**Working 1:10 cargo drone with display stand**

**Who and why**
- Aircraft developers plan an unmanned fixed-wing freighter: 10 t of cargo, 24 t at take-off. To win funding they need a 1:10 demonstrator that works at exhibitions and can also fly.
- We build to order for single customers, 10 a year.

**Cargo**
- Payload 10 kg in three 1:10 LD3 containers: base 156 × 153 mm, 201 mm long at the top, 163 mm high.
- One, two or three containers ride safely. One person loads them by hand from the ground.

**Flight**
- 1,500 W from a 22.2 V battery.
- Level flight with cargo at 25 m/s for 5 minutes, in dry weather.
- Takes 3 g with cargo, and a touchdown sinking at 1 m/s.
- The propeller can brake the aircraft on the runway, and drags little with the motor stopped.
- With one control drive failed, pitch, roll and yaw still work.
- The landing gear stays locked without power.

**Size and mass**
- Span up to 3.0 m. Taken down with hand tools, no piece exceeds 2.75 × 1.7 m.
- To scale, 14 kg empty; 56 kg with the stand.

**On show**
- Stand within a 1.6 m circle; a visitor may lean on any tip with 50 N.
- No more than 10 W reaches the propeller on the stand.
- One action stops every drive.

**Cost**
- Works cost €20,000 each; product tooling under €3,000 in all.

**Shop and suppliers**
- Our workshop has woodworking, sheet metal, welding, machining, printing and painting. Regular suppliers offer castings, mouldings, laminates, gears, heat treatment, springs and circuit boards.

## Design

**What the targets ask of the structure**

1. **Size for 30 kg.** The scale allows 14 kg empty. Stout legs, 18 servos and printed shells bring my estimate to about 20 kg, so every load case uses 30 kg with cargo.
   - Flight at 3 g: 30 × 9.81 × 3 = 883 N of lift.
   - Touchdown: ½ × 30 × 1² = 15 J, or 7.5 J for each main leg.
   - Stand: 50 N on the nose, 1.35 m from the post, plus 294 N acting at the wing's quarter chord, 0.19 m ahead of it: 123 N m.

**Three containers and a way in**

2. **Containers lengthwise, ramp at the rear.** With the 201 mm tops fore and aft, each container is only 153 mm wide, which suits an opening in the tapering tail. The overhangs leave 45 mm between bases, where the locks fit. A side door would serve one container, or need a long cut in the shell. The rear ramp serves all three, which roll in on 11 rollers at 64 mm pitch. One shaft turns a lock behind each container, so a part load is held too.

3. **High wing.** A low wing's 30 mm spar would have to run under the floor and raise it. Overhead it clears the lids by about 80 mm. The tailplane sits on the fin, away from the ramp.

**One motor, and a propeller that brakes**

4. **One nose propeller.** Two on the wing would double the pitch mechanism. With a lift-to-drag ratio of 12, drag is about 25 N, or 613 W at 25 m/s. The shaft gives 2.5 N m at 4,860 rpm, 1,270 W; at 60% propeller efficiency that is 760 W.

5. **Motor 40 mm below the shaft.** An in-line motor would block the pitch rod's way out of the shaft. A 30:50 spur stage moves it aside and turns 1.5 N m at 8,100 rpm into the propeller's 2.5 N m.

6. **Blades turn from −15 to 85°.** Fixed blades can't feather, and could brake only by reversing the motor. About 26 g of blade near 95 mm radius and 30 g of steel at its root near 30 mm pull with 0.9 kN at full speed. A thrust bearing takes that, and two radial bearings guide the spindle. The blade's own 0.64 kN also bears on its 4 mm pin with about 20 MPa in PA12, so the blades must pass a spin test before they fly. I estimate up to 187 N on the pitch rod. On a 7 mm arm that is 1.31 N m, against 1.33 N m that the servo gives for long (a third of its 4 N m stall). This is the tightest drive aboard.

**A wing that fits in a van**

7. **Break the wing at its bend.** The wing centre and inner panels lift off as one piece, 1,550 mm over its joint pins, after six screws. Each outer panel plugs in and is held by one M4 screw. The outer panels droop 10.7°.

8. **Tubes carry the bending.** At 3 g the root sees about 441 N × 0.40 m = 176 N m. The 30 × 1.5 mm tube has a section modulus of 912 mm³: 193 MPa. 6061-T6 yields near 240 MPa, so this spar is 7075-T6. The 16 × 1.5 mm outer spar sees about 35 N m on 227 mm³, or 154 MPa, and there 6061-T6 is enough.

9. **One servo for each of 12 panels.** One servo per axis would be lighter, but its failure would lose the axis. Ailerons, elevators and rudders are all split, and two boards with separate regulators share them. An inner flap at 25 m/s needs about 383 Pa × 0.028 m² × 97 mm × 0.35 = 0.36 N m; its linkage gives 0.49 N m for long. Dry weather lets the hinges run unsealed.

**Short legs that lock themselves**

10. **Main gear on the fuselage.** Legs from the high wing would be over 350 mm long; from the belly they are 100 mm. With only the nose strut closed, the propeller still clears the runway by about 49 mm.

11. **Lock by geometry.** Each servo's arm and brace stop 3° past folded and 8° past straight, so load presses them onto a pin. The servo gives about 1.33 × 25/18 = 1.8 N m at mid-swing. A main leg of roughly 0.5 kg, centred 70 mm out, needs 0.34 N m.

12. **19 mm of sprung travel.** 7.5 J over 19 mm is 395 N on average; I design for 450 N. One 14 mm trunnion joins both legs. With the wheels 72 mm outside the keel wall it sees 32 N m, or 120 MPa in 7075-T6.

**Shells without moulds**

13. **Sintered PA12.** Laminated shells would be lighter, but some 30 different shapes would each need a mould, beyond the €3,000. Printed shells carry their own ribs, hinges and servo bays. Fuselage and wing are cut into lengths of about 600 mm or less to fit the printer. Pegs line the fuselage up: one round hole and slots for the rest take up shrinkage. The fuselage skin is 1.4 mm, for mass.

**Safe beside the public**

14. **A resistor in place of the contactor.** On the stand a switch keeps the contactor open. The 22 Ω resistor across it passes at most 22.2²/(4 × 22) = 5.6 W, and 7.2 W from a full battery. One mushroom button opens the main switch and the contactor. Even 7.2 W turns the blades at about 4,860 × ∛(7.2/1,270) = 870 rpm within a child's reach, so on show a clear guard must enclose them and bear the 50 N lean. It has to hang on the nose, as a leg to the floor would leave the 1.6 m circle.

15. **Looms out of the cargo's way.** Leads run along the hold's corners, behind the spar and up the fin. Brake leads are tied at the leg's axes, so they don't stretch as it swings.

16. **Post into solid beams.** The folded keel is 2 mm sheet, too thin to take the post's moment at four screws. Two 15 × 25 mm beams carry it to the keel's walls. At a screw hole, 10 mm beams would see 1.15 kN × 83 mm / 521 mm³ = 183 MPa, too close to 240 MPa above visitors. For 0.15 kg more, 15 mm gives 1,042 mm³ and 92 MPa. A guard of perhaps 2 kg, leaned on 1.4 m from the post, raises the moment to 151 N m and the screw's load to 1.39 kN, or 111 MPa.

**Making**
- Shells, control panels, blades, containers, brackets: sintered PA12, open or with powder holes.
- Keel: laser-cut and folded 5052-H32, which takes the tight bends.
- Braces, firewall: laser-cut 6061-T6.
- Spars, rails, post, post beams: sawn stock, drilled where screws or rollers pass; the outer spars are also bent.
- Hub, legs, gear case: milled. Propeller shaft, engine struts, hub cap: turned.
- Gears: C45, hobbed, hardened and ground.
- Plinth, frames, floor: laser-cut plywood.
- Bought: motor, servos, battery, autopilot, braked wheels, gas springs, bearings.

**Assembly and service**
1. Build the stand around its post.
2. Fit the keel with its beams to the centre belly; screw it to the socket from below.
3. Add main legs, then fairings.
4. Join the aft belly; slide in floor and roller track.
5. Join the forward belly with nose gear and electronics.
6. Add gearbox, lower cowl and propeller; fill the oil, balance the propeller and lay on the upper cowl.
7. Fit tail cone, containers, locks, ramp and aft deck, then the wing.
8. Add fin, tailplanes and hatch.

For service, the hatch and upper cowl lift off magnets, and hinge rods draw out endwise.

**Check**
- Payload 10 kg, three containers, part loads, hand loading: met by layout; loading, and the aircraft's balance with each load, to be tried. One container sits about 0.1 m ahead of the wing's quarter chord and three 0.1 m behind it, so the centre of gravity has to be worked out for each load first.
- 1,500 W, 22.2 V: met as the motor's rating; the shaft gets 1,270 W for long.
- 25 m/s with cargo: power suffices on paper; to be tested. With 0.8 m² of wing and a lift coefficient of 1.4, stall is near 21 m/s, so the margin is thin. At 45° of bank it reaches 25 m/s, so the autopilot holds turns with cargo to 30°, which stall at 22 m/s. Were the coefficient only 1.2, that would be 24 m/s: stall is to be measured before any turn with cargo.
- 5 minutes: 178 Wh × 0.8 / 1,200 W = 7 minutes; to be tested.
- 3 g: spars hold, with 193 MPa against about 500 in 7075-T6 and 154 against 240 in 6061-T6; shells and bonds to be tested.
- 1 m/s touchdown: the 250 N springs store 4.75 J each, and damping must take the rest; to be tested.
- Braking and feathering: the range is there; servo margin to be tested, as it is under 2% on an estimated load. Unless the measured load is clearly lower, a stronger servo must go in.
- One failed control drive: each axis keeps a working panel, with less authority; to be tested with the failed one slack and stuck at full throw. An elevator jammed 25° up outweighs the other's 15° down, so throws or areas must change until pitch can still be held; the rudders need the same sum. Battery and autopilot remain single, and losing either drops 30 kg out of control: missed. A small second battery for the servos, on its own contact of the same stop button (a third, as the two drawn are taken), and a standby autopilot with its own radio and satellite receiver must go in; their places on the full tray and the changeover have to be worked out. The model below has neither these nor the guard yet; the guard holds up showing it, the others flying it.
- Gear locked without power: held by geometry; to be tested under rebound and vibration.
- Span 2,690 mm of 3,000; largest pieces 2,461 mm long and 1,550 mm wide, of 2,750 and 1,700: met.
- 14 kg empty, 56 kg with stand: missed, by about 6 kg and 3 kg. This is the price of sintered shells and working gear. I put the printed shells at 7 kg, of which laminates would save about half. Will the buyer accept 20 kg empty, or pay for moulds and laminated shells to reach about 17 kg? Six openings save 3.9 kg in the plinth's lower disc, where nobody steps. The guard's 2 kg and about 0.35 kg for the second battery and standby autopilot will put the total about 5 kg over. The same openings in the upper disc would leave about 1 kg of that, if the 3 mm top above them still bears a visitor's foot: to be tested.
- Stand 1,400 mm of 1,600: met. 50 N lean: the post beams hold, guard included, with 111 MPa against 240 MPa. Tipping at the wing tip takes over 350 N; shells and bonds to be tested. Blades out of a visitor's reach: missed; the guard's build and its hold on the nose have to be worked out, then tested with the same 50 N.
- 10 W on the stand: met, 7.2 W. One-action stop: met, as the main switch feeds the motor and all servos.
- €20,000 and tooling: not costed; mould-free shells and stock sections serve them. Quotes and shop hours for 10 a year must settle both before release.
- Weak spot: I estimate engine-mount resonances at 30 and 42 Hz, below the governed 81 Hz. Each run-up must pass them without a stay. How hard the mount shakes there has to be measured, and damping added to the mount if it is too much, as slightly stiffer struts would only bring the resonances nearer to 81 Hz.

design.py (build123d, millimetres) builds the pieces and their assembly, and ends with product, the parts list, where each made piece names the folder of its shop programs. Its other words: bodies: what moves as one, the first standing still; joins: how the copies of a body hold; joints: a tree, each at 0 in the pose drawn; stops: copies that meet at the end of a range; loops: pins that close a linkage; couples: gears, screws, belts and cables; cables: drawn only; order: each copy with the way it comes from, and how far; show: about six seconds of the product at work; yearly: how many are made in a year; spec: the ratings, loads, sizes and flows of such a product; drives: what moves each axis; tools: tool points with their payload. Part 1 of 5:

FILE: design.py
import functools
import math
from collections import namedtuple

from build123d import *


# Stand. The origin lies on the floor under the post; x runs along the port wing and y aft.
PLINTH_D, PLINTH_H = 1400, 450
CLADDING_T = 3
SEAM_ANGLE = 17  # the two seams of the wall lie at the sides
FORMER_T, FORMER_R = 12, PLINTH_D / 2 - CLADDING_T - 0.1
PLINTH_RIBS, RIB_START, TENON_L, TENONS = 6, 70, 100, (200, 560)
PLINTH_OPENING_D, PLINTH_OPENING_R = 320, 400  # in the lower disc, between the ribs
FOOT_D, FOOT_H, FOOT_R = 30, 8, 640
POST_D, POST_WALL, POST_PIN = 65, 2, 30
SOCKET_D, SOCKET_T, SOCKET_L, SOCKET_BORE, SOCKET_PCD = 100, 6, 60, 46, 82
POST_ANGLES = (30, 150)  # two screws at each end draw the socket into a vee
THRUST_LINE = 945  # above the floor; the aircraft's heights count from here

# Fuselage: y, half width, keel, crown, height of the widest line, fullness above and below it
FUSELAGE = [(-1228, 45, -49, 46, 0, 2.1, 2.1), (-1150, 68, -82, 70, 0, 2.2, 2.3), (-1000, 101, -124, 104, 0, 2.3, 2.6), (-800, 133, -167, 137, 0, 2.5, 3.1),
            (-600, 153, -194, 158, 0, 2.7, 3.7), (-420, 161, -206, 170, 0, 2.9, 4.2), (-250, 162, -210, 176, 0, 3, 4.6), (100, 162, -210, 152, 0, 3, 4.6),
            (260, 160, -206, 132, 0, 3, 4.5), (420, 151, -178, 112, 0, 2.9, 4.2), (600, 117, -122, 92, 0, 2.6, 3.4), (800, 70, -58, 72, 10, 2.3, 2.6),
            (1000, 32, 0, 56, 29, 2, 2), (1060, 17, 19, 51, 35, 2, 2)]
Y_NOSE, Y_FIRE, Y_FORE, Y_AFT, Y_TAIL, Y_END = -1228, -1000, -420, 160, 620, 1060  # the shells end where they fit the printer
SILL = {Y_NOSE: 27, Y_FIRE: 46, Y_FORE: 80, Y_AFT: 80, Y_TAIL: 40}  # where the decks lie on the bellies
SKIN, RIB_T, RIB_H = 1.4, 2, 11
FRAME_T, FRAME_W, FRAME_PLAY = 3, 24, 0.7
NOSE_WALL, NOSE_HOLE, NOSE_BLEND = 4.5, 60, 8
INTAKE = [(-1232, 22, -62, -39, -50, 2.4, 2.4), (-1216, 25, -66, -34, -50, 2.4, 2.4), (-1190, 27, -71, -30, -50, 2.4, 2.4), (-1150, 25, -72, -30, -50, 2.4, 2.4)]
INTAKE_LIP = 6
DORSAL = [(170, 5, 90, 134, 112, 2, 2), (300, 7, 80, 139, 108, 2, 2), (450, 10, 65, 146, 95, 2, 2), (560, 12, 55, 156, 85, 2, 2), (640, 14, 50, 174, 80, 2, 2), (720, 15, 45, 204, 75, 2, 2)]
FAIRING = [(-420, 7, -190, -178, -184, 2, 2), (-370, 30, -200, -163, -182, 2.2, 2.3), (-290, 53, -208, -147, -179, 2.4, 2.6), (-200, 66, -211, -138, -176, 2.6, 2.8),
           (-90, 68, -211, -135, -175, 2.6, 2.8), (10, 52, -206, -142, -175, 2.4, 2.6), (90, 26, -194, -158, -176, 2.2, 2.2), (125, 7, -183, -171, -177, 2, 2)]
FAIRING_X = 150
FAIRING_SCREWS, FAIRING_SEAT, FAIRING_GRIP = [(135, -300), (135, -20)], -192, 4
COWL_SCREWS, TIE_BOLT, NOTCH_YS = [(90, 34), (92.5, -30)], (149, 71), (-1075, -600)  # x, z through the frames; y of the finger notches
BOND, RETAINER, PRESS, SMALL_RING_PRESS = 0.15, 0.03, 0.02, 0.014  # glue line; play for retaining compound; interference of pins and of miniature bearings
MAGNET_D, MAGNET_H, MAGNET_YS, PEG_D = 6, 3, (-1160, -1050, -920, -500), 4
PEG_YS = (-1105, -710, -350, 110, 390)
LOOM, TAIL_LOOM, LOW_LOOM, LOOM_D = (118, 45), (62, 25), (100, -118), 18  # x, z of the cable holes in the frames
STOP_AT, KEY_AT, STOP_D = (290, 10), (230, 10), 19  # y, z of the stop button and the arming key, to starboard behind the wing
FRAME_PEGS, CONE_SCREW_Z = {Y_FORE: (-60,), Y_AFT: (65, -60), Y_TAIL: (20, -40)}, -10  # heights of the pegs that line the shells up, and of the tail cone's screws
PEG_HOLE, PEG_SLOT = PEG_D + 0.3, 1.6
ROOF_YS, ROOF_Z, ROOF_BOSS, ROOF_TAB, ROOF_INSERT = (-250, -90, 70), 66, 6, (9, 24), (5, 8)  # the screws that hold the wing on
SENSOR_X, SENSOR_Y, SENSOR_Z, SENSOR_EYE = 24, -620, -182, 12

# Wing and tail. A section: place along the span, leading edge, chord, thickness, height of the nose, camber
Section = namedtuple("Section", "x lead chord thick z camber")
Panel = namedtuple("Panel", "root tip ribs controls")
ROOT_FILLET = [(60, -350, 480, 78, 115, 1), (120, -338, 460, 74, 114, 1), (144, -315, 428, 71, 113, 1), (169, -300, 405, 68, 112, 1)]
INNER = Panel(Section(*ROOT_FILLET[-1]), Section(767, -262, 275, 44, 100, 1), (245, 375, 470, 545, 670), ((-15, 296), (297.5, 590)))
OUTER = Panel(Section(0, -262, 275, 44, 0, 1), Section(582, -166, 136, 19, 0, 1), (80, 200, 290, 350, 475), ((14, 280), (281.5, 550)))
FIN = Panel(Section(110, 640, 388, 50, 0, 0), Section(440, 805, 275, 36, 0, 0), (155, 295), ((30, 179), (180.5, 328)))
TAILPLANE = Panel(Section(40, 830, 283, 38, 0, 0), Section(438, 983, 114, 14, 0, 0), (110, 170, 290, 360), ((-8, 385),))
DROOP, TAILPLANE_Z, TIP_CAP = 10.7, 481, 6
FIN_FOOT = 35  # the fin's root is buried down to this height
PANEL_SKIN, PANEL_RIB, END_RIB, TRAILING_EDGE = 1.1, 1.4, 3, 1.1
DUCT, BOX_END, HINGE = 0.47, 0.68, 0.74  # cable way, rear web and hinge line as parts of the chord
COVE_GAP, HINGE_ROD, KNUCKLE_W, KNUCKLE_R, KNUCKLE_IN = 0.8, 2, 7, 2.5, 12
GRIP_D, GRIP_L = 7, 6  # room for pliers round a hinge rod's end
RUDDER_PLUG, AILERON_PLUG = -138, 3  # where a screw shuts the way of a hinge rod
SPAR_D, SPAR_WALL, SPAR_Y, SPAR_Z = 30, 1.5, -180, 105.5
REAR_SPAR_D, REAR_SPAR_WALL, REAR_SPAR_Y, REAR_SPAR_Z, REAR_SPAR_L = 12, 1, -60, 116, 500
OUTER_SPAR_D, OUTER_SPAR_WALL, OUTER_SPAR_L, SPLICE_L, SPLICE_R = 16, 1.5, 356, 60, 80
FIN_SPAR_D, FIN_SPAR_WALL, TAIL_SPAR_D, TAIL_SPAR_WALL, TAIL_SPAR_Y, TAIL_SPAR_L = 16, 1, 14, 1.5, 935, 350
TAIL_SCREW_X, TAIL_SCREW_Z = 160, -12
FIN_SPAR_ZS, SPAR_CHORD, DOWEL_CHORD = (20, 474), 0.3, 0.62
PITOT_X, PITOT_D, PITOT_IN, PITOT_OUT = 430, 8, 18, 60  # in the starboard outer wing
LEAD_IN, ROD_POINT = 0.7, 0.5  # at every mouth that a hinge rod passes, and on its ends
FLAP_RANGE, AILERON_RANGE, RUDDER_RANGE = (0, 35), (-25, 15), (-25, 25)

# Servo bays: x along the hinge, y aft, z into the panel; the pushrod lies at x = 0 and the servo's shaft at y = 0
SERVO_T, SERVO_H, SERVO_ENDS, SERVO_LUGS, LUG_T = 10, 29, (-23, 7), (-26, 10), 2
SERVO_ARM, ARM_PLANE, HORN_T, HORN_DROP, FLAP_HORN = 15, 3.5, 2, 6.5, 29.5
COVER_X, COVER_Y, COVER_T, COVER_SCREWS = (-43, 12), (-31, 15), 2, ((-39, -8), (8, -8))
PUSHROD_L, PUSHROD_W, PUSHROD_EYE, CLEVIS_PIN, CLEVIS_FREE = 42, 6, 2.8, 2, 2.15  # arm and horn run on the spring pin's free size
SHAFT_Z = COVER_T + SERVO_T / 2

# Propeller and gearbox: z forward from the plane of the blades, y up
PROP_Y, PROP_PHASE, BLADES = -1272, 44, 4
PITCH, PITCH_RANGE = 40, (-15, 85)  # at three quarters of the radius, as drawn, and from reverse to feather
BLADE = [(39, 26, 17, 22), (50, 37, 17, 22), (65, 42, 15, 20), (95, 42, 11, 13), (135, 35, 7, 5), (175, 25, 4, 0), (205, 14, 2.4, -3), (228, 4, 1.2, -5)]  # radius, chord, thickness, twist
SHANK_D, SHANK_END, BLADE_PIN_R, BLADE_PIN = 15, 46, 50, (4, 16)
BLADE_WALL, BLADE_HOLLOW = 1.6, 155
SPINNER = [(37, 0), (36, 14), (32.5, 30), (26, 46), (17, 61), (8, 71), (0, 74)]
SPINNER_WALL, SPINNER_BACK = 2, -42
HUB_AF, HUB_D, HUB_H, HUB_BORE, HUB_BOLT, HUB_SCREW_R = 50, 60, 26, 23, 13.5, 26.5
CAP_T, HUB_THREAD, TRIM_ANGLE, TRIM_M, TRIM_DEPTH = 8, 11, 22.5, 4, 14
SLEEVE_M, SLEEVE_IN, SLEEVE_AF, SLEEVE_HEAD, SLEEVE_NOSE, SLEEVE_LIP = 20, 15, 22, 4.5, 19, 1.5
CRANK_R, CRANK_D, CRANK_IN, CRANK_T, CRANK_PIN, SPINDLE_END = 6.5, 18.4, 11.3, 3.2, 3, 60
CROSSHEAD_D, CROSSHEAD_H, CROSSHEAD_NECK, PITCH_ROD_D = 22, 8.1, 8, 5
BLADE_BEARING, SHAFT_BEARING, YOKE_BEARING = (8, 16, 5), (12, 28, 8), (4, 13, 5)  # 688 and thrust bearing F8-16M, 6001 and 624
SHIM_T, INNER_SHIM, OUTER_SHIM = 0.5, (8.1, 10.5), (13, 15.8)  # on each side of the thrust bearing
GEAR_SEAL, TAIL_SEAL, MOTOR_SEAL, SEAL_LEAD, BREATHER_Z = (17, 23, 3), (10, 18, 4), (6, 12, 4), 0.5, -112
FLANGE_D, FLANGE_T, NECK_D, SHAFT_BORE, SHAFT_THREAD_END, SHAFT_END = 46, 6, 16, 5.2, -117, -124
FRONT_BEARING_Z, REAR_BEARING_Z, KEY_Z = -50, -94, -102
HOUSING_D, HOUSING_FLANGE, HOUSING_PCD, HOUSING_T, HOUSING_PILOT = 36, 56, 47, 5, 34
CASE_FRONT, CASE_BACK, CASE_WALL, PLATE_T = -92, -118, 5.5, 4
MODULE, GEAR_TEETH, PINION_TEETH, GEAR_Z, GEAR_W, BACKLASH = 1, 50, 30, -110, 10, 0.1  # 4860 rpm at the propeller
MOTOR_Y, MOTOR_D, MOTOR_L, MOTOR_SHAFT, MOTOR_PCD = -MODULE * (GEAR_TEETH + PINION_TEETH) / 2, 50, 65, 6, 25
STRUTS, STRUT_D = [(33, -24), (29, 26), (-29, 26), (-33, -24)], 10
CASE_DOWELS = [(24, -35), (-24, -35)]
YOKE_Z, YOKE_T, YOKE_SCREW_R, BRIDGE_T, BRIDGE_PIN, PITCH_ARM, ROD_HOLE_Z, ROD_HOLE_D = -191, 7, 11.5, 6, 18, 7, -150, 1.6
MOUNT_SCREWS, ESC_Y, ESC_LUGS = [(PITCH_ARM + x, y) for x in (-8, 8) for y in (-34, -2)], -72, 44
AIR_HOLES, AIR_HOLE_D, GROMMETS, GROMMET = [(58, 30), (-58, 30), (0, 70)], 30, [(60, -40), (-60, -40)], (15, 20, 25, 2)  # bore, groove, flange and its thickness
FIREWALL_Z = PROP_Y - Y_FIRE + FRAME_T / 2
PITCH_MID = sum(PITCH_RANGE) / 2
PITCH_STROKE = CRANK_R * math.sin(math.radians(PITCH_RANGE[1] - PITCH_MID))
CROSSHEAD_Z = CRANK_R * math.sin(math.radians(PITCH - PITCH_MID))
PITCH_STOP = round(PITCH_STROKE + CROSSHEAD_H / 2 + 0.04, 2)

# Keel and hold
KEEL_X, KEEL_YS, KEEL_Z, KEEL_TOP, KEEL_T = 114, (-300, 115), -197, -140, 2
KEEL_SCREWS = [(x, y) for y in (-280, -56, 105) for x in (-55, 55)]
SADDLE_T, SADDLE_W, SADDLE_TOP, SADDLE_GAP = 4, 16, -70, 0.4
BEAM_SIDE, BEAM_WALL, POST_BEAM_T, BEAM_SCREW_ZS, STAND_SWITCH_L = 25, 1.5, 15, (-186, -175), 29
FLOOR_X, FLOOR_END, FLOOR_T, FLOOR_Z = 84, 306, 4, KEEL_Z + KEEL_T + BEAM_SIDE
HOLD_Y, RAIL_L, RAIL_X, RAIL_W, RAIL_H, RAIL_T, RAIL_SCREW = -80, 670, 80, 20, 30, 2, 160
ROLLERS, ROLLER_PITCH, ROLLER_D, ROLLER_PIN, ROLLER_Z = 11, 64, 10, 4, 8
CONTAINERS, CONTAINER_PITCH, CARGO_Y = 3, 201.5, -93.5
CONTAINER, CONTAINER_EDGE, CONTAINER_FOOT = (153.4, 156.2, 200.7, 162.6), 3, 6  # LD3 at 1:10: across, base, top, height
CATCH_W, CATCH_L, CATCH_BARB, LID_PLAY = 16, 14, 0.7, 0.3
TIE_W, TIE_T, END_STOP_X, END_STOP_D = 20, 8, 55, 10
STRIP_L, STRIP_W, STRIP_H, STRIP_Z = 584, 5, 8, 22  # the strips that hold the containers down
LOCK_SHAFT, LOCK_R, LOCK_L, LOCK_T, LOCK_GAP, LOCK_BLOCK, LOCK_FOOT, LOCK_SWING = 8, 7, 14, 6, 0.4, 16, 6, 90
LOCK_WASHER, LOCK_SPRING, LOCK_SHIM = (8.2, 14, 0.15), 0.6, 0.5  # wave washer, its working height, and the shim that is picked to give it that height
RAMP_X, RAMP_R, RAMP_HINGE, RAMP_DECK, RAMP_RANGE = 91, 345, (313, -192), (-155, -89), 34.5  # open, it reaches down to the runway and passes a container
RAMP_END, HORN_BUSH = RAMP_HINGE[0] + RAMP_R, (6, 6)
RAMP_HORN, RAMP_FACE, RAMP_LUG = (28, 54), 86, (60, 70)  # from the hinge

# Landing gear; places are y, z from the trunnion
MAIN_TRUNNION, MAIN_LEG, MAIN_SWING, TRUNNION_D = (-96, -180), 100, 95, 14
LEG_X, LEG_T, LEG_W, BOGIE_T, AXLE_Y, LEVEL_AT, LEVEL_BLOCK_T = 136, 20, 40, 10, 34, (-28, 26), 12
TRAVEL, GUIDE, GUIDE_Y, GUIDE_Z, SLIDER_L, SLIDER_T, SPRING_SEAT = 19, (8, 80), 14, 12, 22, 16, 18
MAIN_SPRING, NOSE_SPRING, LEVEL_SPRING = (6, 15, 20, 67), (4, 12, 20, 64), (3, 8, 20, 80)  # gas springs: rod, tube, stroke, length between the shoulders
HEEL, LEG_STOP, STOP_GAP = (-26, 0, 5), (8, 32), 0.2
WHEEL_D, WHEEL_W, BRAKE_D, BRAKE_W = 60, 21, 24, 9
WELL_YS, WELL_X, WELL_TOP = (-266, -61), 202, -146
NOSE_TRUNNION, NOSE_LEG, NOSE_SWING, STEERING = (-770, -112), 170, 95, 60
BLOCK_X, BLOCK_T, BLOCK_ZS, BLOCK_SCREWS = 22, 20, (-30, 10), [(-13, -13), (13, -13)]
NOSE_STRUT_D, NOSE_JOURNAL, NOSE_STRUT_TOP, NOSE_AXLE_D, NOSE_WHEEL_D, NOSE_WHEEL_W = 16, 8, 17.5, 5, 56, 15
STEERING_Z, COUPLER_D, COUPLER_SCREW = 20.5, 16, 6  # the face of the steering servo; the set screw below it
BAY_X, BAY_YS, BAY_ZS, BAY_WALL = 32, (-974, -712), (-124, -56), 2
BAY_SCREWS = [(x, y) for y in (-900, -730) for x in (-39, 39)]
BRACE_R, BRACE_L, LINK_T, LINK_EYE, PIVOT_D, PIVOT_M, PIVOT_TAP, PIVOT_GRIP = 25, 30, 3, 4, 4, 3, 7, 3.4
BIG_ARM, BIG_ARM_Z, BIG_CASE, BIG_ENDS, BIG_DOWN, BIG_UP, BIG_EAR_T = 18, 16.6, 20, (-30.3, 10.1), 26.7, 10, 2.5  # standard servo
BIG_EARS = [(x, y) for x in (-34.85, 14.65) for y in (-5, 5)]
BIG_ARM_T, BIG_ARM_ENDS, NUT_PLATE = 4.2, (5.5, 3.6), (8, 20, 4)
KNEE_ENDS, KNEE_REACH, KNEE_PIN = (-3, 188), (15, 8), (3, 6)  # the angle between arm and brace, past folded and past straight, and the stop pin at each

# Equipment tray
TRAY_Z, TRAY_T, TRAY_EDGE = -52, 4, [(58, -968), (100, -700), (120, -436)]
TRAY_SCREWS = [(24, -955), (-24, -955), (24, -770), (-24, -770), (112, -448), (-112, -448)]
BATTERY, BATTERY_Y, STRAP_YS, STRAP_W, STRAP_T = (64, 165, 52), -862, (-905, -820), 20, 1.2
BOARD, BOARD_HOLES, BOARD_AT, SPACER_H = (96, 70, 1.6), (86, 60), (54, -510), 10
CHANNELS, PULSE_CHANNELS, HEADER_PITCH, HEADER_X, HEADER_Y = 10, 7, 7.2, -35, 8
BRAKE_PLUG, POWER_PLUG, BUS_PLUG = (38, 8), (4, 27), (22, -29)
# Bought units on the tray: x, y and their size
UNITS = {"Power switch": (0, -735, 60, 36, 16), "Regulator-1": (64, -660, 36, 60, 20), "Regulator-2": (-64, -660, 36, 60, 20), "Autopilot": (0, -625, 44, 84, 16),
         "Radio": (80, -590, 28, 50, 12), "Satellite receiver": (-80, -590, 40, 40, 12), "Contactor": (68, -724, 36, 40, 34), "Avionics regulator": (-68, -716, 26, 30, 10)}

LOW = (Align.CENTER, Align.CENTER, Align.MIN)
HIGH = (Align.CENTER, Align.CENTER, Align.MAX)
CUT = Mode.SUBTRACT
FAR = 700


def sin(angle):
    return math.sin(math.radians(angle))


def cos(angle):
    return math.cos(math.radians(angle))


def slab(x0, x1, y0, y1, z0, z1):
    return Solid.make_box(abs(x1 - x0), abs(y1 - y0), abs(z1 - z0), Plane((min(x0, x1), min(y0, y1), min(z0, z1))))


def rod(a, b, d):
    a, b = Vector(a), Vector(b)
    return Solid.make_cylinder(d / 2, (b - a).length, Plane(a, z_dir=b - a))


def cone(a, b, d, end):
    a, b = Vector(a), Vector(b)
    return Solid.make_cone(d / 2, end / 2, (b - a).length, Plane(a, z_dir=b - a))


def prism(points, x0, x1):
    """An outline of (y, z), drawn out across the aircraft."""
    return Solid.extrude(Face(Wire.make_polygon([(x0, y, z) for y, z in points])), (x1 - x0, 0, 0))


def belt(*circles):
    """The outline of a belt laid anticlockwise round circles (x, y, r)."""
    pairs = list(zip(circles, circles[1:] + circles[:1]))
    ways = [math.degrees(math.atan2(b[1] - a[1], b[0] - a[0]) - math.acos((a[2] - b[2]) / math.dist(a[:2], b[:2]))) for a, b in pairs]
    on = lambda c, way: (c[0] + c[2] * cos(way), c[1] + c[2] * sin(way))
    edges = []
    for (a, b), way, then in zip(pairs, ways, ways[1:] + ways[:1]):
        edges += [Edge.make_line(on(a, way), on(b, way)), Edge.make_three_point_arc(on(b, way), on(b, way + (then - way) % 360 / 2), on(b, then))]
    return Wire(edges)


def between(rows, at):
    """The row at that place, on curves that pass through the given rows and never overshoot them."""
    rates = [[(v - u) / (b[0] - a[0]) for u, v in zip(a, b)] for a, b in zip(rows, rows[1:])]
    slopes = [rates[0], *([2 * p * q / (p + q) if p * q > 0 else 0 for p, q in zip(a, b)] for a, b in zip(rates, rates[1:])), rates[-1]]
    k = sum(row[0] <= at for row in rows[1:-1])
    h = rows[k + 1][0] - rows[k][0]
    t = (at - rows[k][0]) / h
    return [(1 + 2 * t) * (1 - t) ** 2 * a + t * (1 - t) ** 2 * h * p + t * t * (3 - 2 * t) * b + t * t * (t - 1) * h * q for a, b, p, q in zip(rows[k], rows[k + 1], slopes[k], slopes[k + 1])]


def spread(a, b, step):
    count = math.ceil((b - a) / step)
    return [a + (b - a) * k / count for k in range(count + 1)]


def spot(at, way, x_dir=None):
    """A place with its z along that way."""
    return Location(Plane(at, x_dir=x_dir, z_dir=way))


def point(place, *xyz):
    return (place * Pos(*xyz)).position


def heading(place, *xyz):
    return point(place, *xyz) - place.position


def across(v):
    return Vector(-v.X, v.Y, v.Z)


def opposite(place, mirrored=False):
    """The place on the starboard side: for a piece that is symmetric about its own XZ, or for the mirrored piece."""
    return spot(across(place.position), across(heading(place, 0, 0, 1)), across(heading(place, -1 if mirrored else 1, 0, 0)))


def both(*places):
    return [*places, *map(opposite, places)]


def elbow(a, b, first, second, hand):
    """Where a bar of the first length from a meets one of the second length from b, in their plane."""
    apart = math.dist(a, b)
    way = math.atan2(b[1] - a[1], b[0] - a[0]) + hand * math.acos((first ** 2 + apart ** 2 - second ** 2) / (2 * first * apart))
    return a[0] + first * math.cos(way), a[1] + first * math.sin(way)


def swung(at, angle):
    return at[0] * cos(angle) - at[1] * sin(angle), at[0] * sin(angle) + at[1] * cos(angle)


def toggle_shaft(horn, swing, hand):
    """Where a servo's shaft lies so that its arm and brace are just past dead centre at both ends of the horn's swing."""
    spans = [math.dist(swung((BIG_ARM, 0), knee), (BRACE_L, 0)) for knee in KNEE_ENDS]
    return elbow(horn, swung(horn, swing), *spans, hand)


def bar(x, a, b, way=1):
    """The place of a link that lies across x and points from a to b, both (y, z)."""
    return spot((x, *a), (way, 0, 0), (0, b[0] - a[0], b[1] - a[1]))


# Lofted bodies along y

def half_oval(rows, y, inset=0):
    """Points (x, z) on the port half of a section, from keel to crown."""
    row, ahead = between(rows, y), between(rows, y - 1)
    half, keel, crown = (row[k] + way * inset * math.hypot(1, row[k] - ahead[k]) for k, way in ((1, -1), (2, 1), (3, -1)))
    mid, points = row[4], []
    for angle in spread(-90, 90, 9):
        full, high = (row[5], crown - mid) if angle > 0 else (row[6], mid - keel)
        reach = (abs(cos(angle)) ** full + abs(sin(angle)) ** full) ** (-1 / full)
        points.append((round(half * reach * cos(angle), 9), mid + high * reach * sin(angle)))
    return points


def oval(rows, y, inset, x):
    points, edges = half_oval(rows, y, inset), []
    for way, line in ((1, points), (-1, points[::-1])):
        ends = [Vector(way * line[1][0], 0, 0), Vector(-way * line[-2][0], 0, 0)]
        edges.append(Edge.make_spline([Vector(x + way * u, y, z) for u, z in line], ends, parameters=list(range(len(line))), scale=False))
    return Wire(edges)


def hull(y0, y1, inset=0, rows=FUSELAGE, x=0, step=50):
    return Solid.make_loft([oval(rows, y, inset, x) for y in spread(y0, y1, step)])


def hull_x(y, z):
    _, half, keel, crown, mid, above, below = between(FUSELAGE, y)
    full, high = (above, crown - mid) if z > mid else (below, mid - keel)
    return half * (1 - (abs(z - mid) / high) ** full) ** (1 / full)


def sill_spot(y, side=1):
    """A place on the sill, square to it."""
    y0, y1 = max(v for v in SILL if v < y), min(v for v in SILL if v > y)
    z = SILL[y0] + (SILL[y1] - SILL[y0]) * (y - y0) / (y1 - y0)
    return spot((side * round(hull_x(y, z) - 8), y, z), (0, SILL[y0] - SILL[y1], y1 - y0), (1, 0, 0))


def past_sill(y0, y1, side, shift=0):
    """All that lies over the sill (side 1) or under it (-1)."""
    rise = 10 * (SILL[y1] - SILL[y0]) / (y1 - y0)
    return prism([(y0 - 10, SILL[y0] - rise + side * shift), (y1 + 10, SILL[y1] + rise + side * shift), (y1 + 10, side * FAR), (y0 - 10, side * FAR)], -FAR, FAR)


def rooms(y0, y1, side, ribs=(), keep=()):
    """What is hollowed out of a shell. It leaves the sill, ring ribs, a flange behind each frame's recess, and what is named in keep."""
    start = y0 + (NOSE_WALL if y0 == Y_NOSE else FRAME_T / 2 + RIB_T)
    end = y1 - (NOSE_WALL if y1 == Y_END else FRAME_T / 2 + RIB_T)
    limits = [start, *(y + way * RIB_T / 2 for y in ribs for way in (-1, 1)), end]
    bays = [hull(a, b, SKIN) for a, b in zip(limits[::2], limits[1::2])]
    bays = [bay.cut(past_sill(y0, y1, -side, -RIB_T)) if side else bay for bay in bays]
    core = hull(start + 1 if y0 == Y_NOSE else y0 - 1, end - 30 if y1 == Y_END else y1 + 1, SKIN + RIB_H)
    recesses = [hull(y - FRAME_T / 2, y + FRAME_T / 2, SKIN) for y in (y0, y1) if Y_NOSE < y < Y_END]
    return [room.cut(*keep) if keep else room for room in (*bays, core)] + recesses


def fit_sill(y0, y1, side):
    """Adds the pegs or peg holes, the seats of the magnets and a hatch's finger notch to the shell that is being built."""
    magnets, pegs = ([sill_spot(y, hand) for y in ys if y0 < y < y1 for hand in (1, -1)] for ys in (MAGNET_YS, PEG_YS))
    raised = [at * rod((0, 0, 0), (0, 0, side * (MAGNET_H + 1.2)), MAGNET_D + 3) for at in magnets] + [at * rod((0, 0, 1), (0, 0, -3), PEG_D) for at in pegs if side > 0]
    holes = [at * rod((0, 0, -side), (0, 0, side * MAGNET_H), MAGNET_D + 0.2) for at in magnets] + [at * rod((0, 0, 1), (0, 0, -4), PEG_D + 1.5) for at in pegs if side < 0]
    holes += [sill_spot(y, -1) * rod((-14, 0, -2), (-1, 0, -2), 16) for y in NOTCH_YS if y0 < y < y1 and side > 0]
    for solids, mode in ((raised, Mode.ADD), (holes, CUT)):
        if solids:
            add(solids, mode=mode)


def on_flange(y, *heights):
    return [(side * round(hull_x(y, z) - 8), z) for z in heights for side in (1, -1)]


def peg_pattern(y):
    """One round hole places the shell; the others are slots that point at it and take up the shrinkage."""
    first, *others = on_flange(y, *FRAME_PEGS[y])
    with BuildSketch(mode=Mode.PRIVATE) as holes:
        with Locations(first):
            Circle(PEG_HOLE / 2)
        for x, z in others:
            with Locations((x, z)):
                SlotCenterToCenter(PEG_SLOT, PEG_HOLE, rotation=math.degrees(math.atan2(z - first[1], x - first[0])))
    return holes.sketch


def peg_holes(y):
    return [Solid.extrude(Plane.XZ.offset(-y) * hole, (0, -5, 0)) for hole in peg_pattern(y).faces()]


def add_pegs(y):
    """Pointed pegs on the front flange of the shell that is being built pass through the frame into the shell ahead."""
    places = on_flange(y, *FRAME_PEGS[y])
    add([rod((x, y + FRAME_T, z), (x, y - 4, z), PEG_D) for x, z in places])
    add([cone((x, y - 4, z), (x, y - 6, z), PEG_D, 2) for x, z in places])


def frame_outline(y, inset):
    """A section of the fuselage in arcs, as it is cut flat."""
    points = half_oval(FUSELAGE, y, inset)
    points += [(-u, z) for u, z in points[-2::-1]]
    return Face(Wire([Edge.make_three_point_arc(*points[k:k + 3]) for k in range(0, len(points) - 2, 2)]))


# Aerofoils along x

def station(panel, x):
    f = (x - panel.root.x) / (panel.tip.x - panel.root.x)
    return Section(*(a + (b - a) * f for a, b in zip(panel.root, panel.tip)))


def skin(s, u, side=0):
    """The point at the part u of the chord: on the upper skin (1), the lower one (-1) or between them. Behind the wing box the skins are straight."""
    if u > BOX_END:
        edge = Vector(s.x, s.lead + s.chord, s.z - 0.08 * s.camber * s.thick + side * TRAILING_EDGE / 2)
        return edge + (skin(s, BOX_END, side) - edge) * ((1 - u) / (1 - BOX_END))
    half = 5 * s.thick * (0.2969 * u ** 0.5 - 0.126 * u - 0.3516 * u ** 2 + 0.2843 * u ** 3 - 0.1015 * u ** 4) + u * TRAILING_EDGE / 2  # NACA four-digit
    return Vector(s.x, s.lead + u * s.chord, s.z + s.camber * s.thick * u * (0.55 - 0.63 * u) + side * half)


def aerofoil(s, wall=0, end=1):
    on = lambda t: skin(s, BOX_END * t * t, 1 if t > 0 else -1)
    points = []
    for t in spread(-1, 1, 0.125):
        along = (on(min(t + 0.01, 1)) - on(max(t - 0.01, -1))).normalized()
        points.append(on(t) + Vector(0, along.Z, -along.Y) * wall)
    rear = [skin(s, end, side) - Vector(0, 0, side * wall) for side in (1, -1)] if end > BOX_END else []
    corners = [points[-1], *rear, points[0]]
    return Wire([Edge.make_spline(points, parameters=list(range(len(points)))), *(Edge.make_line(a, b) for a, b in zip(corners, corners[1:]))])


def span(panel, x0, x1, wall=0, end=1):
    return Solid.make_loft([aerofoil(station(panel, x), wall, end) for x in (x0, x1)], ruled=True)


def tip_cap(panel):
    s = panel.tip
    return Solid.make_loft([aerofoil(s), aerofoil(Section(s.x + TIP_CAP, s.lead + TIP_CAP, s.chord - 2 * TIP_CAP, s.thick / 2, s.z, s.camber))], ruled=True)


def duct(panel, u, x0, x1, size):
    """A tapered way through the ribs."""
    ends = [station(panel, x) for x in (x0, x1)]
    return Solid.make_loft([Wire.make_circle(s.thick * size / 2, Plane(skin(s, u), x_dir=(0, 1, 0), z_dir=(1, 0, 0))) for s in ends], ruled=True)


def hinge(panel):
    """The frame of a panel's controls: x along the hinge line, y aft."""
    a, b = skin(panel.root, HINGE), skin(panel.tip, HINGE)
    return Plane(a, x_dir=b - a, z_dir=(b - a).cross(Vector(0, 1, 0)))


def hinge_length(panel):
    return (skin(panel.tip, HINGE) - skin(panel.root, HINGE)).length


def on_hinge(panel, s, u, side):
    """That point of the skin in the hinge's frame, s along the hinge."""
    a, b = (hinge(panel).to_local_coords(skin(end, u, side)) for end in (panel.root, panel.tip))
    return a + (b - a) * ((s - a.X) / (b.X - a.X))


def nose_radius(panel, s):
    return 0.985 * on_hinge(panel, s, HINGE, 1).Z


def knuckles(ends):
    return max(ends[0], 15) + KNUCKLE_IN, sum(ends) / 2, ends[1] - KNUCKLE_IN


Drive = namedtuple("Drive", "bay arm horn")


@functools.cache
def drive_of(panel, k):
    """The servo bay of a control, the arm's pin and the horn's pin, in the hinge's frame. A flap's arm and horn lean aft, as it only goes down."""
    s = knuckles(panel.controls[k])[1] + 9
    reach, lean = (FLAP_HORN, FLAP_RANGE[1] / 2) if panel is INNER else (nose_radius(panel, s) + HORN_DROP, 0)
    horn = (reach * sin(lean) / cos(lean), -reach)
    y = -PUSHROD_L
    chord = station(panel, panel.root.x + s).chord
    a, b = (on_hinge(panel, s + 6, HINGE + (y + edge) / chord, -1) for edge in COVER_Y)
    at = a + (b - a) * (COVER_Y[0] / (COVER_Y[0] - COVER_Y[1]))
    bay = spot((s, at.Y, at.Z), (0, a.Z - b.Z, b.Y - a.Y), (1, 0, 0))
    shaft = point(bay, 0, 0, SHAFT_Z)
    return Drive(bay, elbow((shaft.Y, shaft.Z), horn, SERVO_ARM, PUSHROD_L, -1), horn)


def cove(panel, s):
    r = nose_radius(panel, s)
    lip, clear = -0.35 * r - 1.8, r + COVE_GAP
    z = math.sqrt(clear ** 2 - lip ** 2)
    corners = [(s, lip, z), (s, lip, 60), (s, 160, 60), (s, 160, -60), (s, lip, -60), (s, lip, -z)]
    return Wire([*(Edge.make_line(a, b) for a, b in zip(corners, corners[1:])), Edge.make_three_point_arc(corners[-1], (s, -clear, 0), corners[0])])


def funnels(bore, *walls):
    """Lead-ins at both ends of each wall (from, to) that a hinge rod passes."""
    return [cone((s - way * 0.1, 0, 0), (s + way * (LEAD_IN + 0.1), 0, 0), bore + 2 * LEAD_IN + 0.2, bore - 0.2) for wall in walls for s, way in zip(wall, (1, -1))]


def panel_shell(panel, start, sleeves=(), front_way=True):
    """The fixed part of a wing or tail panel: skin, ribs, rear web, cove, hinge knuckles and servo bays."""
    place = Location(hinge(panel))
    bays = [place * drive_of(panel, k).bay for k in range(len(panel.controls))]
    rims = [bay * slab(COVER_X[0] - 2, COVER_X[1] + 2, COVER_Y[0] - 2, COVER_Y[1] + 2, -4, COVER_T + 2) for bay in bays]
    bosses = [bay * rod((x, y, 0), (x, y, 8.5), 6) for bay in bays for x, y in COVER_SCREWS]
    limits = [panel.root.x + END_RIB - min(start - panel.root.x, 0) / 2, *(x + way * PANEL_RIB / 2 for x in panel.ribs for way in (-1, 1)), panel.tip.x - END_RIB]
    first, last = panel.controls[0][0] - 1.5, panel.controls[-1][1] + 1.5
    way_end = panel.tip.x + 1 if panel in (INNER, FIN) else panel.ribs[-1] + 5
    with BuildPart() as part:
        add(span(panel, start, panel.tip.x))
        add([span(panel, a, b, PANEL_SKIN, BOX_END).cut(*rims, *bosses, *sleeves) for a, b in zip(limits[::2], limits[1::2])], mode=CUT)
        add(duct(panel, DUCT, start - 1, way_end, 0.55), mode=CUT)
        if front_way:
            add(duct(panel, 0.13, start - 1, way_end, 0.55), mode=CUT)
        add(place * Solid.make_loft([cove(panel, first), cove(panel, last)], ruled=True), mode=CUT)
        for s in (s for ends in panel.controls for s in knuckles(ends)):
            with BuildSketch(Plane(place * Location(Plane.YZ.offset(s)))):
                add(Face(belt((0, 0, KNUCKLE_R), (-nose_radius(panel, s) - COVE_GAP + KNUCKLE_R - 1, 0, KNUCKLE_R + 0.1))))
                Circle(HINGE_ROD / 2 + 0.05, mode=CUT)
            extrude(amount=KNUCKLE_W / 2, both=True)
        add(place * rod((-20, 0, 0), (last + 5, 0, 0), HINGE_ROD + 0.2), mode=CUT)
        add([place * funnel for funnel in funnels(HINGE_ROD + 0.2, *((s - KNUCKLE_W / 2, s + KNUCKLE_W / 2) for ends in panel.controls for s in knuckles(ends)))], mode=CUT)
        if panel in (INNER, OUTER):  # their rods come out at the wing's bend
            a, b = (hinge_length(panel) - GRIP_L, FAR) if panel is INNER else (-20, AILERON_PLUG)
            add(place * rod((a, 0, 0), (b, 0, 0), GRIP_D), mode=CUT)
        for bay in bays:
            add(bay * slab(COVER_X[0] - 0.3, COVER_X[1] + 0.3, COVER_Y[0] - 0.3, COVER_Y[1] + 0.3, -4, COVER_T), mode=CUT)
            add(bay * slab(COVER_X[0] + 7.5, COVER_X[1] - 7.5, COVER_Y[0] + 1.5, COVER_Y[1] - 1.5, 0, 9), mode=CUT)
            add([bay * rod((x, y, 0), (x, y, 9), 1.7) for x, y in COVER_SCREWS], mode=CUT)
    return part.part


def control(panel, k):
    """A hollow flap, aileron, rudder or elevator with its horn, in the hinge's frame."""
    ends, drive = panel.controls[k], drive_of(panel, k)

    def outline(s, wall):
        r, edge = nose_radius(panel, s), on_hinge(panel, s, 1, 0)
        f = 1 - (wall + 0.6) / r if wall else 1 - TRAILING_EDGE / 2 / edge.Y
        return Plane.YZ.offset(s) * belt((0, 0, r - wall), (edge.Y * f, edge.Z * f, TRAILING_EDGE / 2))

    pins, s = knuckles(ends), drive.bay.position.X
    r = nose_radius(panel, s)
    hollows, notch = ((pins[0] + 6, pins[1] - 6), (s + 3, pins[2] - 6)), KNUCKLE_W / 2 + 0.4
    mouths = sorted([*ends, *hollows[0], *hollows[1], *(p + side * notch for p in pins for side in (1, -1))])
    way = lambda s: (s, 6 + nose_radius(panel, s) / 2, on_hinge(panel, s, 1, 0).Z * 0.2)
    with BuildPart() as part:
        add(Solid.make_loft([outline(s, 0) for s in ends], ruled=True))
        for a, b in hollows:
            add(Solid.make_loft([outline(a, PANEL_SKIN), outline(b, PANEL_SKIN)], ruled=True), mode=CUT)
        add(rod(way(ends[0] - 1), way(ends[1] + 1), 4), mode=CUT)  # lets the powder out
        with BuildSketch(Plane.YZ.offset(s)):
            add(Face(belt((*drive.horn, 2.6), (0.8 * r + 14, -0.3 * r, 0.5), (0.5 * r + 1, -0.7 * r, 0.5))))
            with Locations(drive.horn):
                Circle(CLEVIS_FREE / 2 + 0.1, mode=CUT)
        extrude(amount=HORN_T / 2, both=True)
        add([slab(p - notch, p + notch, -30, KNUCKLE_R + 0.7, -30, 30) for p in pins], mode=CUT)
        add(rod((ends[0] - 1, 0, 0), (ends[1] + 1, 0, 0), HINGE_ROD + 0.3), mode=CUT)
        add(funnels(HINGE_ROD + 0.3, *zip(mouths[::2], mouths[1::2])), mode=CUT)
    return part.part


def starboard(port):
    with BuildPart() as part:
        add(port)
        mirror(about=Plane.YZ, mode=Mode.REPLACE)
    return part.part


def turned(*corners):
    """A piece turned about z from its half outline of (radius, z)."""
    with BuildPart() as part:
        with BuildSketch(Plane.XZ):
            with BuildLine():
                Polyline(*corners, close=True)
            make_face()
        revolve(axis=Axis.Z)
    return part.part


def tube(d, bore, length, start=0):
    with BuildPart() as part:
        with BuildSketch(Plane.XY.offset(start)):
            Circle(d / 2)
            if bore:
                Circle(bore / 2, mode=CUT)
        extrude(amount=length)
    return part.part


# Places that pieces are cut for

AIR = Pos(0, 0, THRUST_LINE)
OUTER_AT = Pos(INNER.tip.x, 0, INNER.tip.z) * Rot(0, DROOP, 0)
FIN_AT = Rot(0, -90, 0)
TAILPLANE_AT = Pos(0, 0, TAILPLANE_Z)
NOSE = spot((0, PROP_Y, 0), (0, -1, 0), (1, 0, 0))
SPLICE = Vector(INNER.tip.x, SPAR_Y, SPAR_Z)
OUTER_WAY = (point(OUTER_AT, *skin(station(OUTER, OUTER_SPAR_L), SPAR_CHORD)) - SPLICE).normalized()
SPLICE_ANGLE = OUTER_WAY.get_angle(Vector(1, 0, 0))
OUTER_SPAR_AT = spot(SPLICE, Vector(1, 0, 0).cross(OUTER_WAY), (1, 0, 0))
BOLT_WAY = heading(OUTER_SPAR_AT, 0, 1, 0)  # the wing bolts come from below, in the plane of the spars' bend
PITOT_AT = spot(skin(station(OUTER, PITOT_X), 0), (0, -1, 0))
FIN_SPAR = [point(FIN_AT, *skin(station(FIN, z), SPAR_CHORD)) for z in FIN_SPAR_ZS]
FIN_WAY = (FIN_SPAR[1] - FIN_SPAR[0]).normalized()
FIN_DOWELS = [point(FIN_AT, *skin(s, DOWEL_CHORD)) for s in (FIN.root, FIN.tip)]
BEND_DOWEL = skin(INNER.tip, DOWEL_CHORD)
TAIL_DOWEL = point(TAILPLANE_AT, *skin(TAILPLANE.root, DOWEL_CHORD))
DOWEL_D, DOWEL_L = 4, 16
RUDDER_HINGE = FIN_AT * Location(hinge(FIN))


def dowel_seat(at, way, d):
    return rod(at - Vector(way) * (DOWEL_L / 2 + 2), at + Vector(way) * (DOWEL_L / 2 + 2), d)


def into(place, solids):
    """Solids of the aircraft, in the coordinates of a piece that lies at that place."""
    return [place.inverse() * solid for solid in solids]


# Stand

def make_plinth_former():
    with BuildPart() as part:
        with BuildSketch():
            Circle(FORMER_R)
            Circle(POST_D / 2 + 0.2, mode=CUT)
            with PolarLocations(SOCKET_PCD / 2, 4, 45):
                Circle(5.5 / 2, mode=CUT)
            for r in TENONS:
                with PolarLocations(r, PLINTH_RIBS):
                    Rectangle(TENON_L + 0.6, FORMER_T + 0.4, mode=CUT)
        extrude(amount=FORMER_T)
    return part.part


def make_plinth_base():
    """The lower disc. Nobody steps on it, so it is opened between the ribs to save weight."""
    with BuildPart() as part:
        add(make_plinth_former())
        with PolarLocations(PLINTH_OPENING_R, PLINTH_RIBS, 180 / PLINTH_RIBS):
            Hole(PLINTH_OPENING_D / 2)
    return part.part


PLINTH_RIB_H = PLINTH_H - CLADDING_T - FOOT_H - 2 * FORMER_T


def make_plinth_rib():
    length = FORMER_R - 0.5 - RIB_START
    with BuildPart() as part:
        with BuildSketch():
            with Locations((RIB_START + length / 2, PLINTH_RIB_H / 2)):
                Rectangle(length, PLINTH_RIB_H)
                RectangleRounded(length - 180, PLINTH_RIB_H - 180, 60, mode=CUT)
            with Locations(*[(r, PLINTH_RIB_H / 2) for r in TENONS]):
                with GridLocations(0, PLINTH_RIB_H, 1, 2):
                    Rectangle(TENON_L, 2 * FORMER_T - 1)
        extrude(amount=FORMER_T)
    return part.part


PLINTH_WALL_H, PLINTH_WALL_ANGLE = PLINTH_H - CLADDING_T - FOOT_H, 179.96


def make_plinth_wall():
    with BuildPart() as part:
        with BuildSketch(Plane.XZ):
            with Locations((PLINTH_D / 2, 0)):
                Rectangle(CLADDING_T, PLINTH_WALL_H, align=(Align.MAX, Align.MIN))
        revolve(axis=Axis.Z, revolution_arc=PLINTH_WALL_ANGLE)
    return part.part


def make_plinth_top():
    return tube(PLINTH_D, POST_D + 0.6, CLADDING_T)


POST_Z = FOOT_H + FORMER_T + SOCKET_T
POST_L = THRUST_LINE + KEEL_Z - SOCKET_T - POST_Z


def make_post():
    with BuildPart() as part:
        add(tube(POST_D, POST_D - 2 * POST_WALL, POST_L))
        add([Rot(0, 0, a) * rod((POST_D / 4, 0, z), (POST_D, 0, z), 6.6) for z in (POST_PIN, POST_L - POST_PIN) for a in POST_ANGLES], mode=CUT)
    return part.part


SOCKET_R = POST_D / 2 - POST_WALL - 0.15


def make_post_socket():
    top = SOCKET_T + SOCKET_L
    with BuildPart() as part:
        add(turned((SOCKET_BORE / 2, 0), (SOCKET_D / 2, 0), (SOCKET_D / 2, SOCKET_T), (SOCKET_R, SOCKET_T), (SOCKET_R, top - 1), (SOCKET_R - 1, top), (SOCKET_BORE / 2, top)))
        with PolarLocations(SOCKET_PCD / 2, 4, 45):
            Hole(5.5 / 2)
        add([Rot(0, 0, a) * rod((SOCKET_BORE / 4, 0, SOCKET_T + POST_PIN), (SOCKET_D, 0, SOCKET_T + POST_PIN), 6) for a in POST_ANGLES], mode=CUT)
    return part.part



def either_side(*places):
    return [(side * x, v) for x, v in places for side in (1, -1)]


def along(y0, y1, d, places):
    """Rods that run fore and aft through those places (x, z)."""
    return [rod((x, y0, z), (x, y1, z), d) for x, z in either_side(*places)]


def cowl():
    """Its nose is rounded in toward the spinner."""
    body = hull(Y_NOSE, Y_FIRE, step=30)
    return body.fillet(NOSE_BLEND, body.faces().sort_by(Axis.Y)[0].edges())


def make_lower_cowl():
    lip, back = INTAKE[0][0], INTAKE[-1][0]
    with BuildPart() as part:
        add(cowl())
        add(hull(lip, back, rows=INTAKE, step=20))
        add(past_sill(Y_NOSE, Y_FIRE, 1), mode=CUT)
        add(rooms(Y_NOSE, Y_FIRE, -1, (), along(Y_FIRE - 13, Y_FIRE, 8, COWL_SCREWS)), mode=CUT)
        add(along(Y_FIRE - 11, Y_FIRE, 2.3, COWL_SCREWS), mode=CUT)
        add(hull(lip - 1, back - 20, INTAKE_LIP, INTAKE, step=20), mode=CUT)
        add(rod((0, Y_NOSE - 1, 0), (0, Y_NOSE + 2 * NOSE_WALL, 0), NOSE_HOLE), mode=CUT)
        with BuildSketch(Plane.XY.offset(-100)):  # the cooling air leaves underneath
            with Locations((0, Y_FIRE - 34)):
                with GridLocations(14, 0, 4, 1):
                    SlotOverall(40, 7, rotation=90)
        extrude(amount=-40, mode=CUT)
        fit_sill(Y_NOSE, Y_FIRE, -1)
    return part.part


def make_upper_cowl():
    with BuildPart() as part:
        add(cowl())
        add(past_sill(Y_NOSE, Y_FIRE, -1), mode=CUT)
        add(rooms(Y_NOSE, Y_FIRE, 1), mode=CUT)
        add(rod((0, Y_NOSE - 1, 0), (0, Y_NOSE + 2 * NOSE_WALL, 0), NOSE_HOLE), mode=CUT)
        fit_sill(Y_NOSE, Y_FIRE, 1)
    return part.part


def make_forward_belly():
    (y0, y1), top, stop = BAY_YS, BAY_ZS[0], NOSE_TRUNNION[1] + BLOCK_ZS[0]
    coaming = slab(-BAY_X - BAY_WALL, BAY_X + BAY_WALL, y0 - BAY_WALL, y1 + BAY_WALL, -FAR, top).cut(slab(-BAY_X, BAY_X, y0, y1, -FAR, 0))
    bosses = [rod((x, y, -FAR), (x, y, top), 11) for x, y in BAY_SCREWS]
    ledges = [slab(x * 0.94, x * 2, y - 7, y + 7, TRAY_Z - 10, TRAY_Z) for x, y in TRAY_SCREWS[-2:]]
    pad = slab(-2 * SENSOR_X, 2 * SENSOR_X, SENSOR_Y - 14, SENSOR_Y + 14, -FAR, SENSOR_Z)
    with BuildPart() as part:
        add(hull(Y_FIRE, Y_FORE))
        add(past_sill(Y_FIRE, Y_FORE, 1), mode=CUT)
        add(rooms(Y_FIRE, Y_FORE, -1, (-850, -680), (coaming, *bosses, *ledges, pad)), mode=CUT)
        add(slab(-BAY_X + 1, BAY_X - 1, y0 + 1, NOSE_TRUNNION[0] + 22, -FAR, top + 10), mode=CUT)
        add([rod((x, y, top + 1), (x, y, top - 9), 2.3) for x, y in BAY_SCREWS], mode=CUT)
        add([rod((x, y, TRAY_Z + 1), (x, y, TRAY_Z - 11), 2.3) for x, y in TRAY_SCREWS[-2:]], mode=CUT)
        add([rod((x, SENSOR_Y, SENSOR_Z + 1), (x, SENSOR_Y, -FAR), SENSOR_EYE + 4) for x in (SENSOR_X, -SENSOR_X)], mode=CUT)
        add(slab(-BAY_X - 1, BAY_X + 1, NOSE_TRUNNION[0] + BLOCK_T / 2 + STOP_GAP, y1 + 1, stop, stop + 7))  # takes the nose leg's drag
        add(peg_holes(Y_FORE), mode=CUT)
        add(along(Y_FIRE, Y_FIRE + 5, 3.4, COWL_SCREWS) + along(Y_FORE - 5, Y_FORE, 3.4, [TIE_BOLT]), mode=CUT)
        fit_sill(Y_FIRE, Y_FORE, -1)
    return part.part


def make_nose_hatch():
    with BuildPart() as part:
        add(hull(Y_FIRE, Y_FORE))
        add(past_sill(Y_FIRE, Y_FORE, -1), mode=CUT)
        add(rooms(Y_FIRE, Y_FORE, 1, (-850, -680)), mode=CUT)
        fit_sill(Y_FIRE, Y_FORE, 1)
    return part.part


ROOF_SCREWS = [spot((side * math.floor(hull_x(y, ROOF_Z + 5)), y, ROOF_Z), (side, 0, 0), (0, side, 0)) for side in (1, -1) for y in ROOF_YS]  # z outward, y up
ROOF_SILL, TAB_HALF, TAB_IN = SILL[Y_AFT] - ROOF_Z, ROOF_TAB[1] / 2, -ROOF_BOSS - ROOF_TAB[0]

def make_centre_belly():
    """It hangs on the keel's walls by six bonded saddles."""
    ribs, wall = sorted({y for _, y in KEEL_SCREWS}), KEEL_X + SADDLE_GAP
    bosses = [rod((x, y, -FAR), (x, y, KEEL_Z + 1), 14) for x, y in KEEL_SCREWS] + [at * slab(-TAB_HALF - 6, TAB_HALF + 6, -12, ROOF_SILL + 1, -ROOF_BOSS, 10) for at in ROOF_SCREWS]
    for side, y in ((side, y) for side in (1, -1) for y in ribs):
        web = [(KEEL_X - 6, -FAR), (FAR, -FAR), (FAR, SADDLE_TOP), (hull_x(y, SADDLE_TOP) - RIB_H, SADDLE_TOP), (wall, KEEL_TOP - 1), (KEEL_X - 6, KEEL_TOP - 1)]
        bosses += [Solid.extrude(Face(Wire.make_polygon([(side * x, y - SADDLE_T / 2, z) for x, z in web])), (0, SADDLE_T, 0)),
                   slab(side * (KEEL_X - 6), side * (wall + 2.5), y - SADDLE_W / 2, y + SADDLE_W / 2, -FAR, KEEL_TOP - 2)]
    with BuildPart() as part:
        add(hull(Y_FORE, Y_AFT))
        add(past_sill(Y_FORE, Y_AFT, 1), mode=CUT)
        add(rooms(Y_FORE, Y_AFT, -1, ribs, bosses), mode=CUT)
        add([slab(-wall, wall, y - SADDLE_W / 2 - 1, y + SADDLE_W / 2 + 1, KEEL_Z, KEEL_TOP) for y in ribs], mode=CUT)
        add([rod((x, y, KEEL_Z + 1), (x, y, KEEL_Z - 9), 2.3) for x, y in KEEL_SCREWS], mode=CUT)
        add([slab(side * (KEEL_X + 4), side * FAR, *WELL_YS, -FAR, WELL_TOP) for side in (1, -1)], mode=CUT)
        add([slab(side * (KEEL_X + 4), side * FAR, LEVEL_PIVOT[0], MAIN_TRUNNION[0], -FAR, WELL_TOP + 2) for side in (1, -1)], mode=CUT)  # lets the level block in
        add([rod((0, 0, KEEL_Z), (0, 0, -FAR), SOCKET_D + 2), *along(Y_FORE, Y_FORE + 5, 3.4, [TIE_BOLT]), *peg_holes(Y_AFT)], mode=CUT)
        add_pegs(Y_FORE)
        for cut in (slab(-TAB_HALF - 0.4, TAB_HALF + 0.4, 0, ROOF_SILL + 1, 2 * TAB_IN, -ROOF_BOSS), rod((0, 0, TAB_IN), (0, 0, 0), 4.5), cone((0, 0, 0), (0, 0, -2.5), 9, 4), rod((0, 0, 0), (0, 0, 5), 9)):
            add([at * cut for at in ROOF_SCREWS], mode=CUT)
        add([rod((*at, FAIRING_SEAT), (*at, FAIRING_SEAT + 17), 10) for at in either_side(*FAIRING_SCREWS)])
        add([rod((*at, FAIRING_SEAT), (*at, FAIRING_SEAT + 11), 2.3) for at in either_side(*FAIRING_SCREWS)], mode=CUT)
        fit_sill(Y_FORE, Y_AFT, -1)
    return part.part


def root_fillet(inset, wall=0, end=1):
    places = spread(ROOT_FILLET[0][0] + inset, ROOT_FILLET[-1][0] - inset, 14)
    return Solid.make_loft([aerofoil(Section(*between(ROOT_FILLET, x)), wall, end) for x in places])


WING_SPARS = [(SPAR_Y, SPAR_Z, SPAR_D), (REAR_SPAR_Y, REAR_SPAR_Z, REAR_SPAR_D)]


def make_wing_centre():
    """The roof of the hold. Six tabs are screwed to the belly, so the wing lifts off for travel and service."""
    tab = prism([(ROOF_SILL + 1, TAB_IN), (ROOF_SILL + 1, -ROOF_BOSS), (-7, -ROOF_BOSS), (-10, -ROOF_BOSS - 2), (-10, TAB_IN)], -TAB_HALF, TAB_HALF)
    roots = [(at * slab(-TAB_HALF - 6, TAB_HALF + 6, ROOF_SILL + 0.5, ROOF_SILL + 12, TAB_IN, 10)) & hull(at.position.Y - 30, at.position.Y + 30, SKIN / 2) for at in ROOF_SCREWS]
    x = INNER.root.x
    sleeves = [rod((x - 22, y, z), (x, y, z), d + 4) for y, z, d in WING_SPARS]
    pair = lambda solid: [solid, solid.mirror(Plane.YZ)]
    with BuildPart() as part:
        add(hull(Y_FORE, Y_AFT))
        add(pair(root_fillet(0)))
        add(past_sill(Y_FORE, Y_AFT, -1), mode=CUT)
        add(rooms(Y_FORE, Y_AFT, 1), mode=CUT)
        add(pair(root_fillet(END_RIB, 1.5 * SKIN, 0.9).cut(*sleeves)), mode=CUT)
        add([rod((-FAR, y, z), (FAR, y, z), d + 2 * BOND) for y, z, d in WING_SPARS], mode=CUT)
        add(pair(duct(INNER, DUCT, x - 6, x + 1, 0.55)), mode=CUT)
        add(roots)
        add([at * tab for at in ROOF_SCREWS])
        add([at * rod((0, 0, 0), (0, 0, TAB_IN), ROOF_INSERT[0]) for at in ROOF_SCREWS], mode=CUT)
        fit_sill(Y_FORE, Y_AFT, 1)
    return part.part


SWITCH_SEATS = [spot((-round(hull_x(*at) - 1.5), *at), (-1, 0, 0), (0, 1, 0)) for at in (STOP_AT, KEY_AT)]
RAMP_SERVO = toggle_shaft(RAMP_HORN, -RAMP_RANGE, -1)
RAMP_SERVO_AT = spot((RAMP_FACE + PIVOT_GRIP + BIG_ARM_Z, RAMP_HINGE[0] + RAMP_SERVO[0], RAMP_HINGE[1] + RAMP_SERVO[1]), (-1, 0, 0), (0, 1, 0))


def servo_window(place, pilot):
    """The window and the four screw holes for a standard servo."""
    return [place * slab(BIG_ENDS[0] - 0.4, BIG_ENDS[1] + 0.4, -BIG_CASE / 2 - 0.4, BIG_CASE / 2 + 0.4, -12, 12), *(place * rod((x, y, -12), (x, y, 12), pilot) for x, y in BIG_EARS)]


def ramp_pin_ways():
    return [rod((side * (RAMP_LUG[1] + 8), *RAMP_HINGE), (side * FAR, *RAMP_HINGE), DOWEL_D + 1) for side in (1, -1)]


def ramp_room(gap, start):
    """What the ramp takes out of the fuselage; its end is round about the hinge."""
    return slab(-RAMP_X - gap, RAMP_X + gap, start, RAMP_END + 10, -FAR, -60) & rod((-FAR, *RAMP_HINGE), (FAR, *RAMP_HINGE), 2 * RAMP_R + 4 * gap)


CONE_SCREWS = on_flange(Y_TAIL, CONE_SCREW_Z)


def make_aft_belly():
    y, z = RAMP_HINGE
    at = RAMP_SERVO_AT.position
    mount = slab(at.X, at.X + 7, at.Y + BIG_ENDS[0] - 9, at.Y + BIG_ENDS[1] + 9, -FAR, at.Z + 15)
    beam = slab(-at.X, at.X, FLOOR_END - 8, FLOOR_END - 4, -FAR, FLOOR_Z)
    with BuildPart() as part:
        add(hull(Y_AFT, Y_TAIL))
        add(past_sill(Y_AFT, Y_TAIL, 1), mode=CUT)
        add(rooms(Y_AFT, Y_TAIL, -1, (420,), (mount, beam, *(seat * rod((0, 0, -3), (0, 0, 10), STOP_D + 14) for seat in SWITCH_SEATS))), mode=CUT)
        add([seat * rod((0, 0, depth), (0, 0, 10), d) for seat in SWITCH_SEATS for depth, d in ((-5, STOP_D + 0.4), (0, STOP_D + 5))], mode=CUT)
        add(peg_holes(Y_TAIL) + along(Y_TAIL - 5, Y_TAIL, 3.4, CONE_SCREWS[:1]), mode=CUT)
        add_pegs(Y_AFT)
        add(ramp_room(1, FLOOR_END), mode=CUT)
        for x in (RAMP_LUG[0], -RAMP_LUG[1]):
            with BuildSketch(Plane.YZ.offset(x)):
                add(Face(belt((y, z, 4.5), (FLOOR_END - 5, z + 8, 2.5), (FLOOR_END - 5, z - 0.5, 2.5))))
                with Locations(RAMP_HINGE):
                    Circle(DOWEL_D / 2, mode=CUT)
            extrude(amount=RAMP_LUG[1] - RAMP_LUG[0])
        add(servo_window(RAMP_SERVO_AT, 2.3) + ramp_pin_ways(), mode=CUT)
        fit_sill(Y_AFT, Y_TAIL, -1)
    return part.part
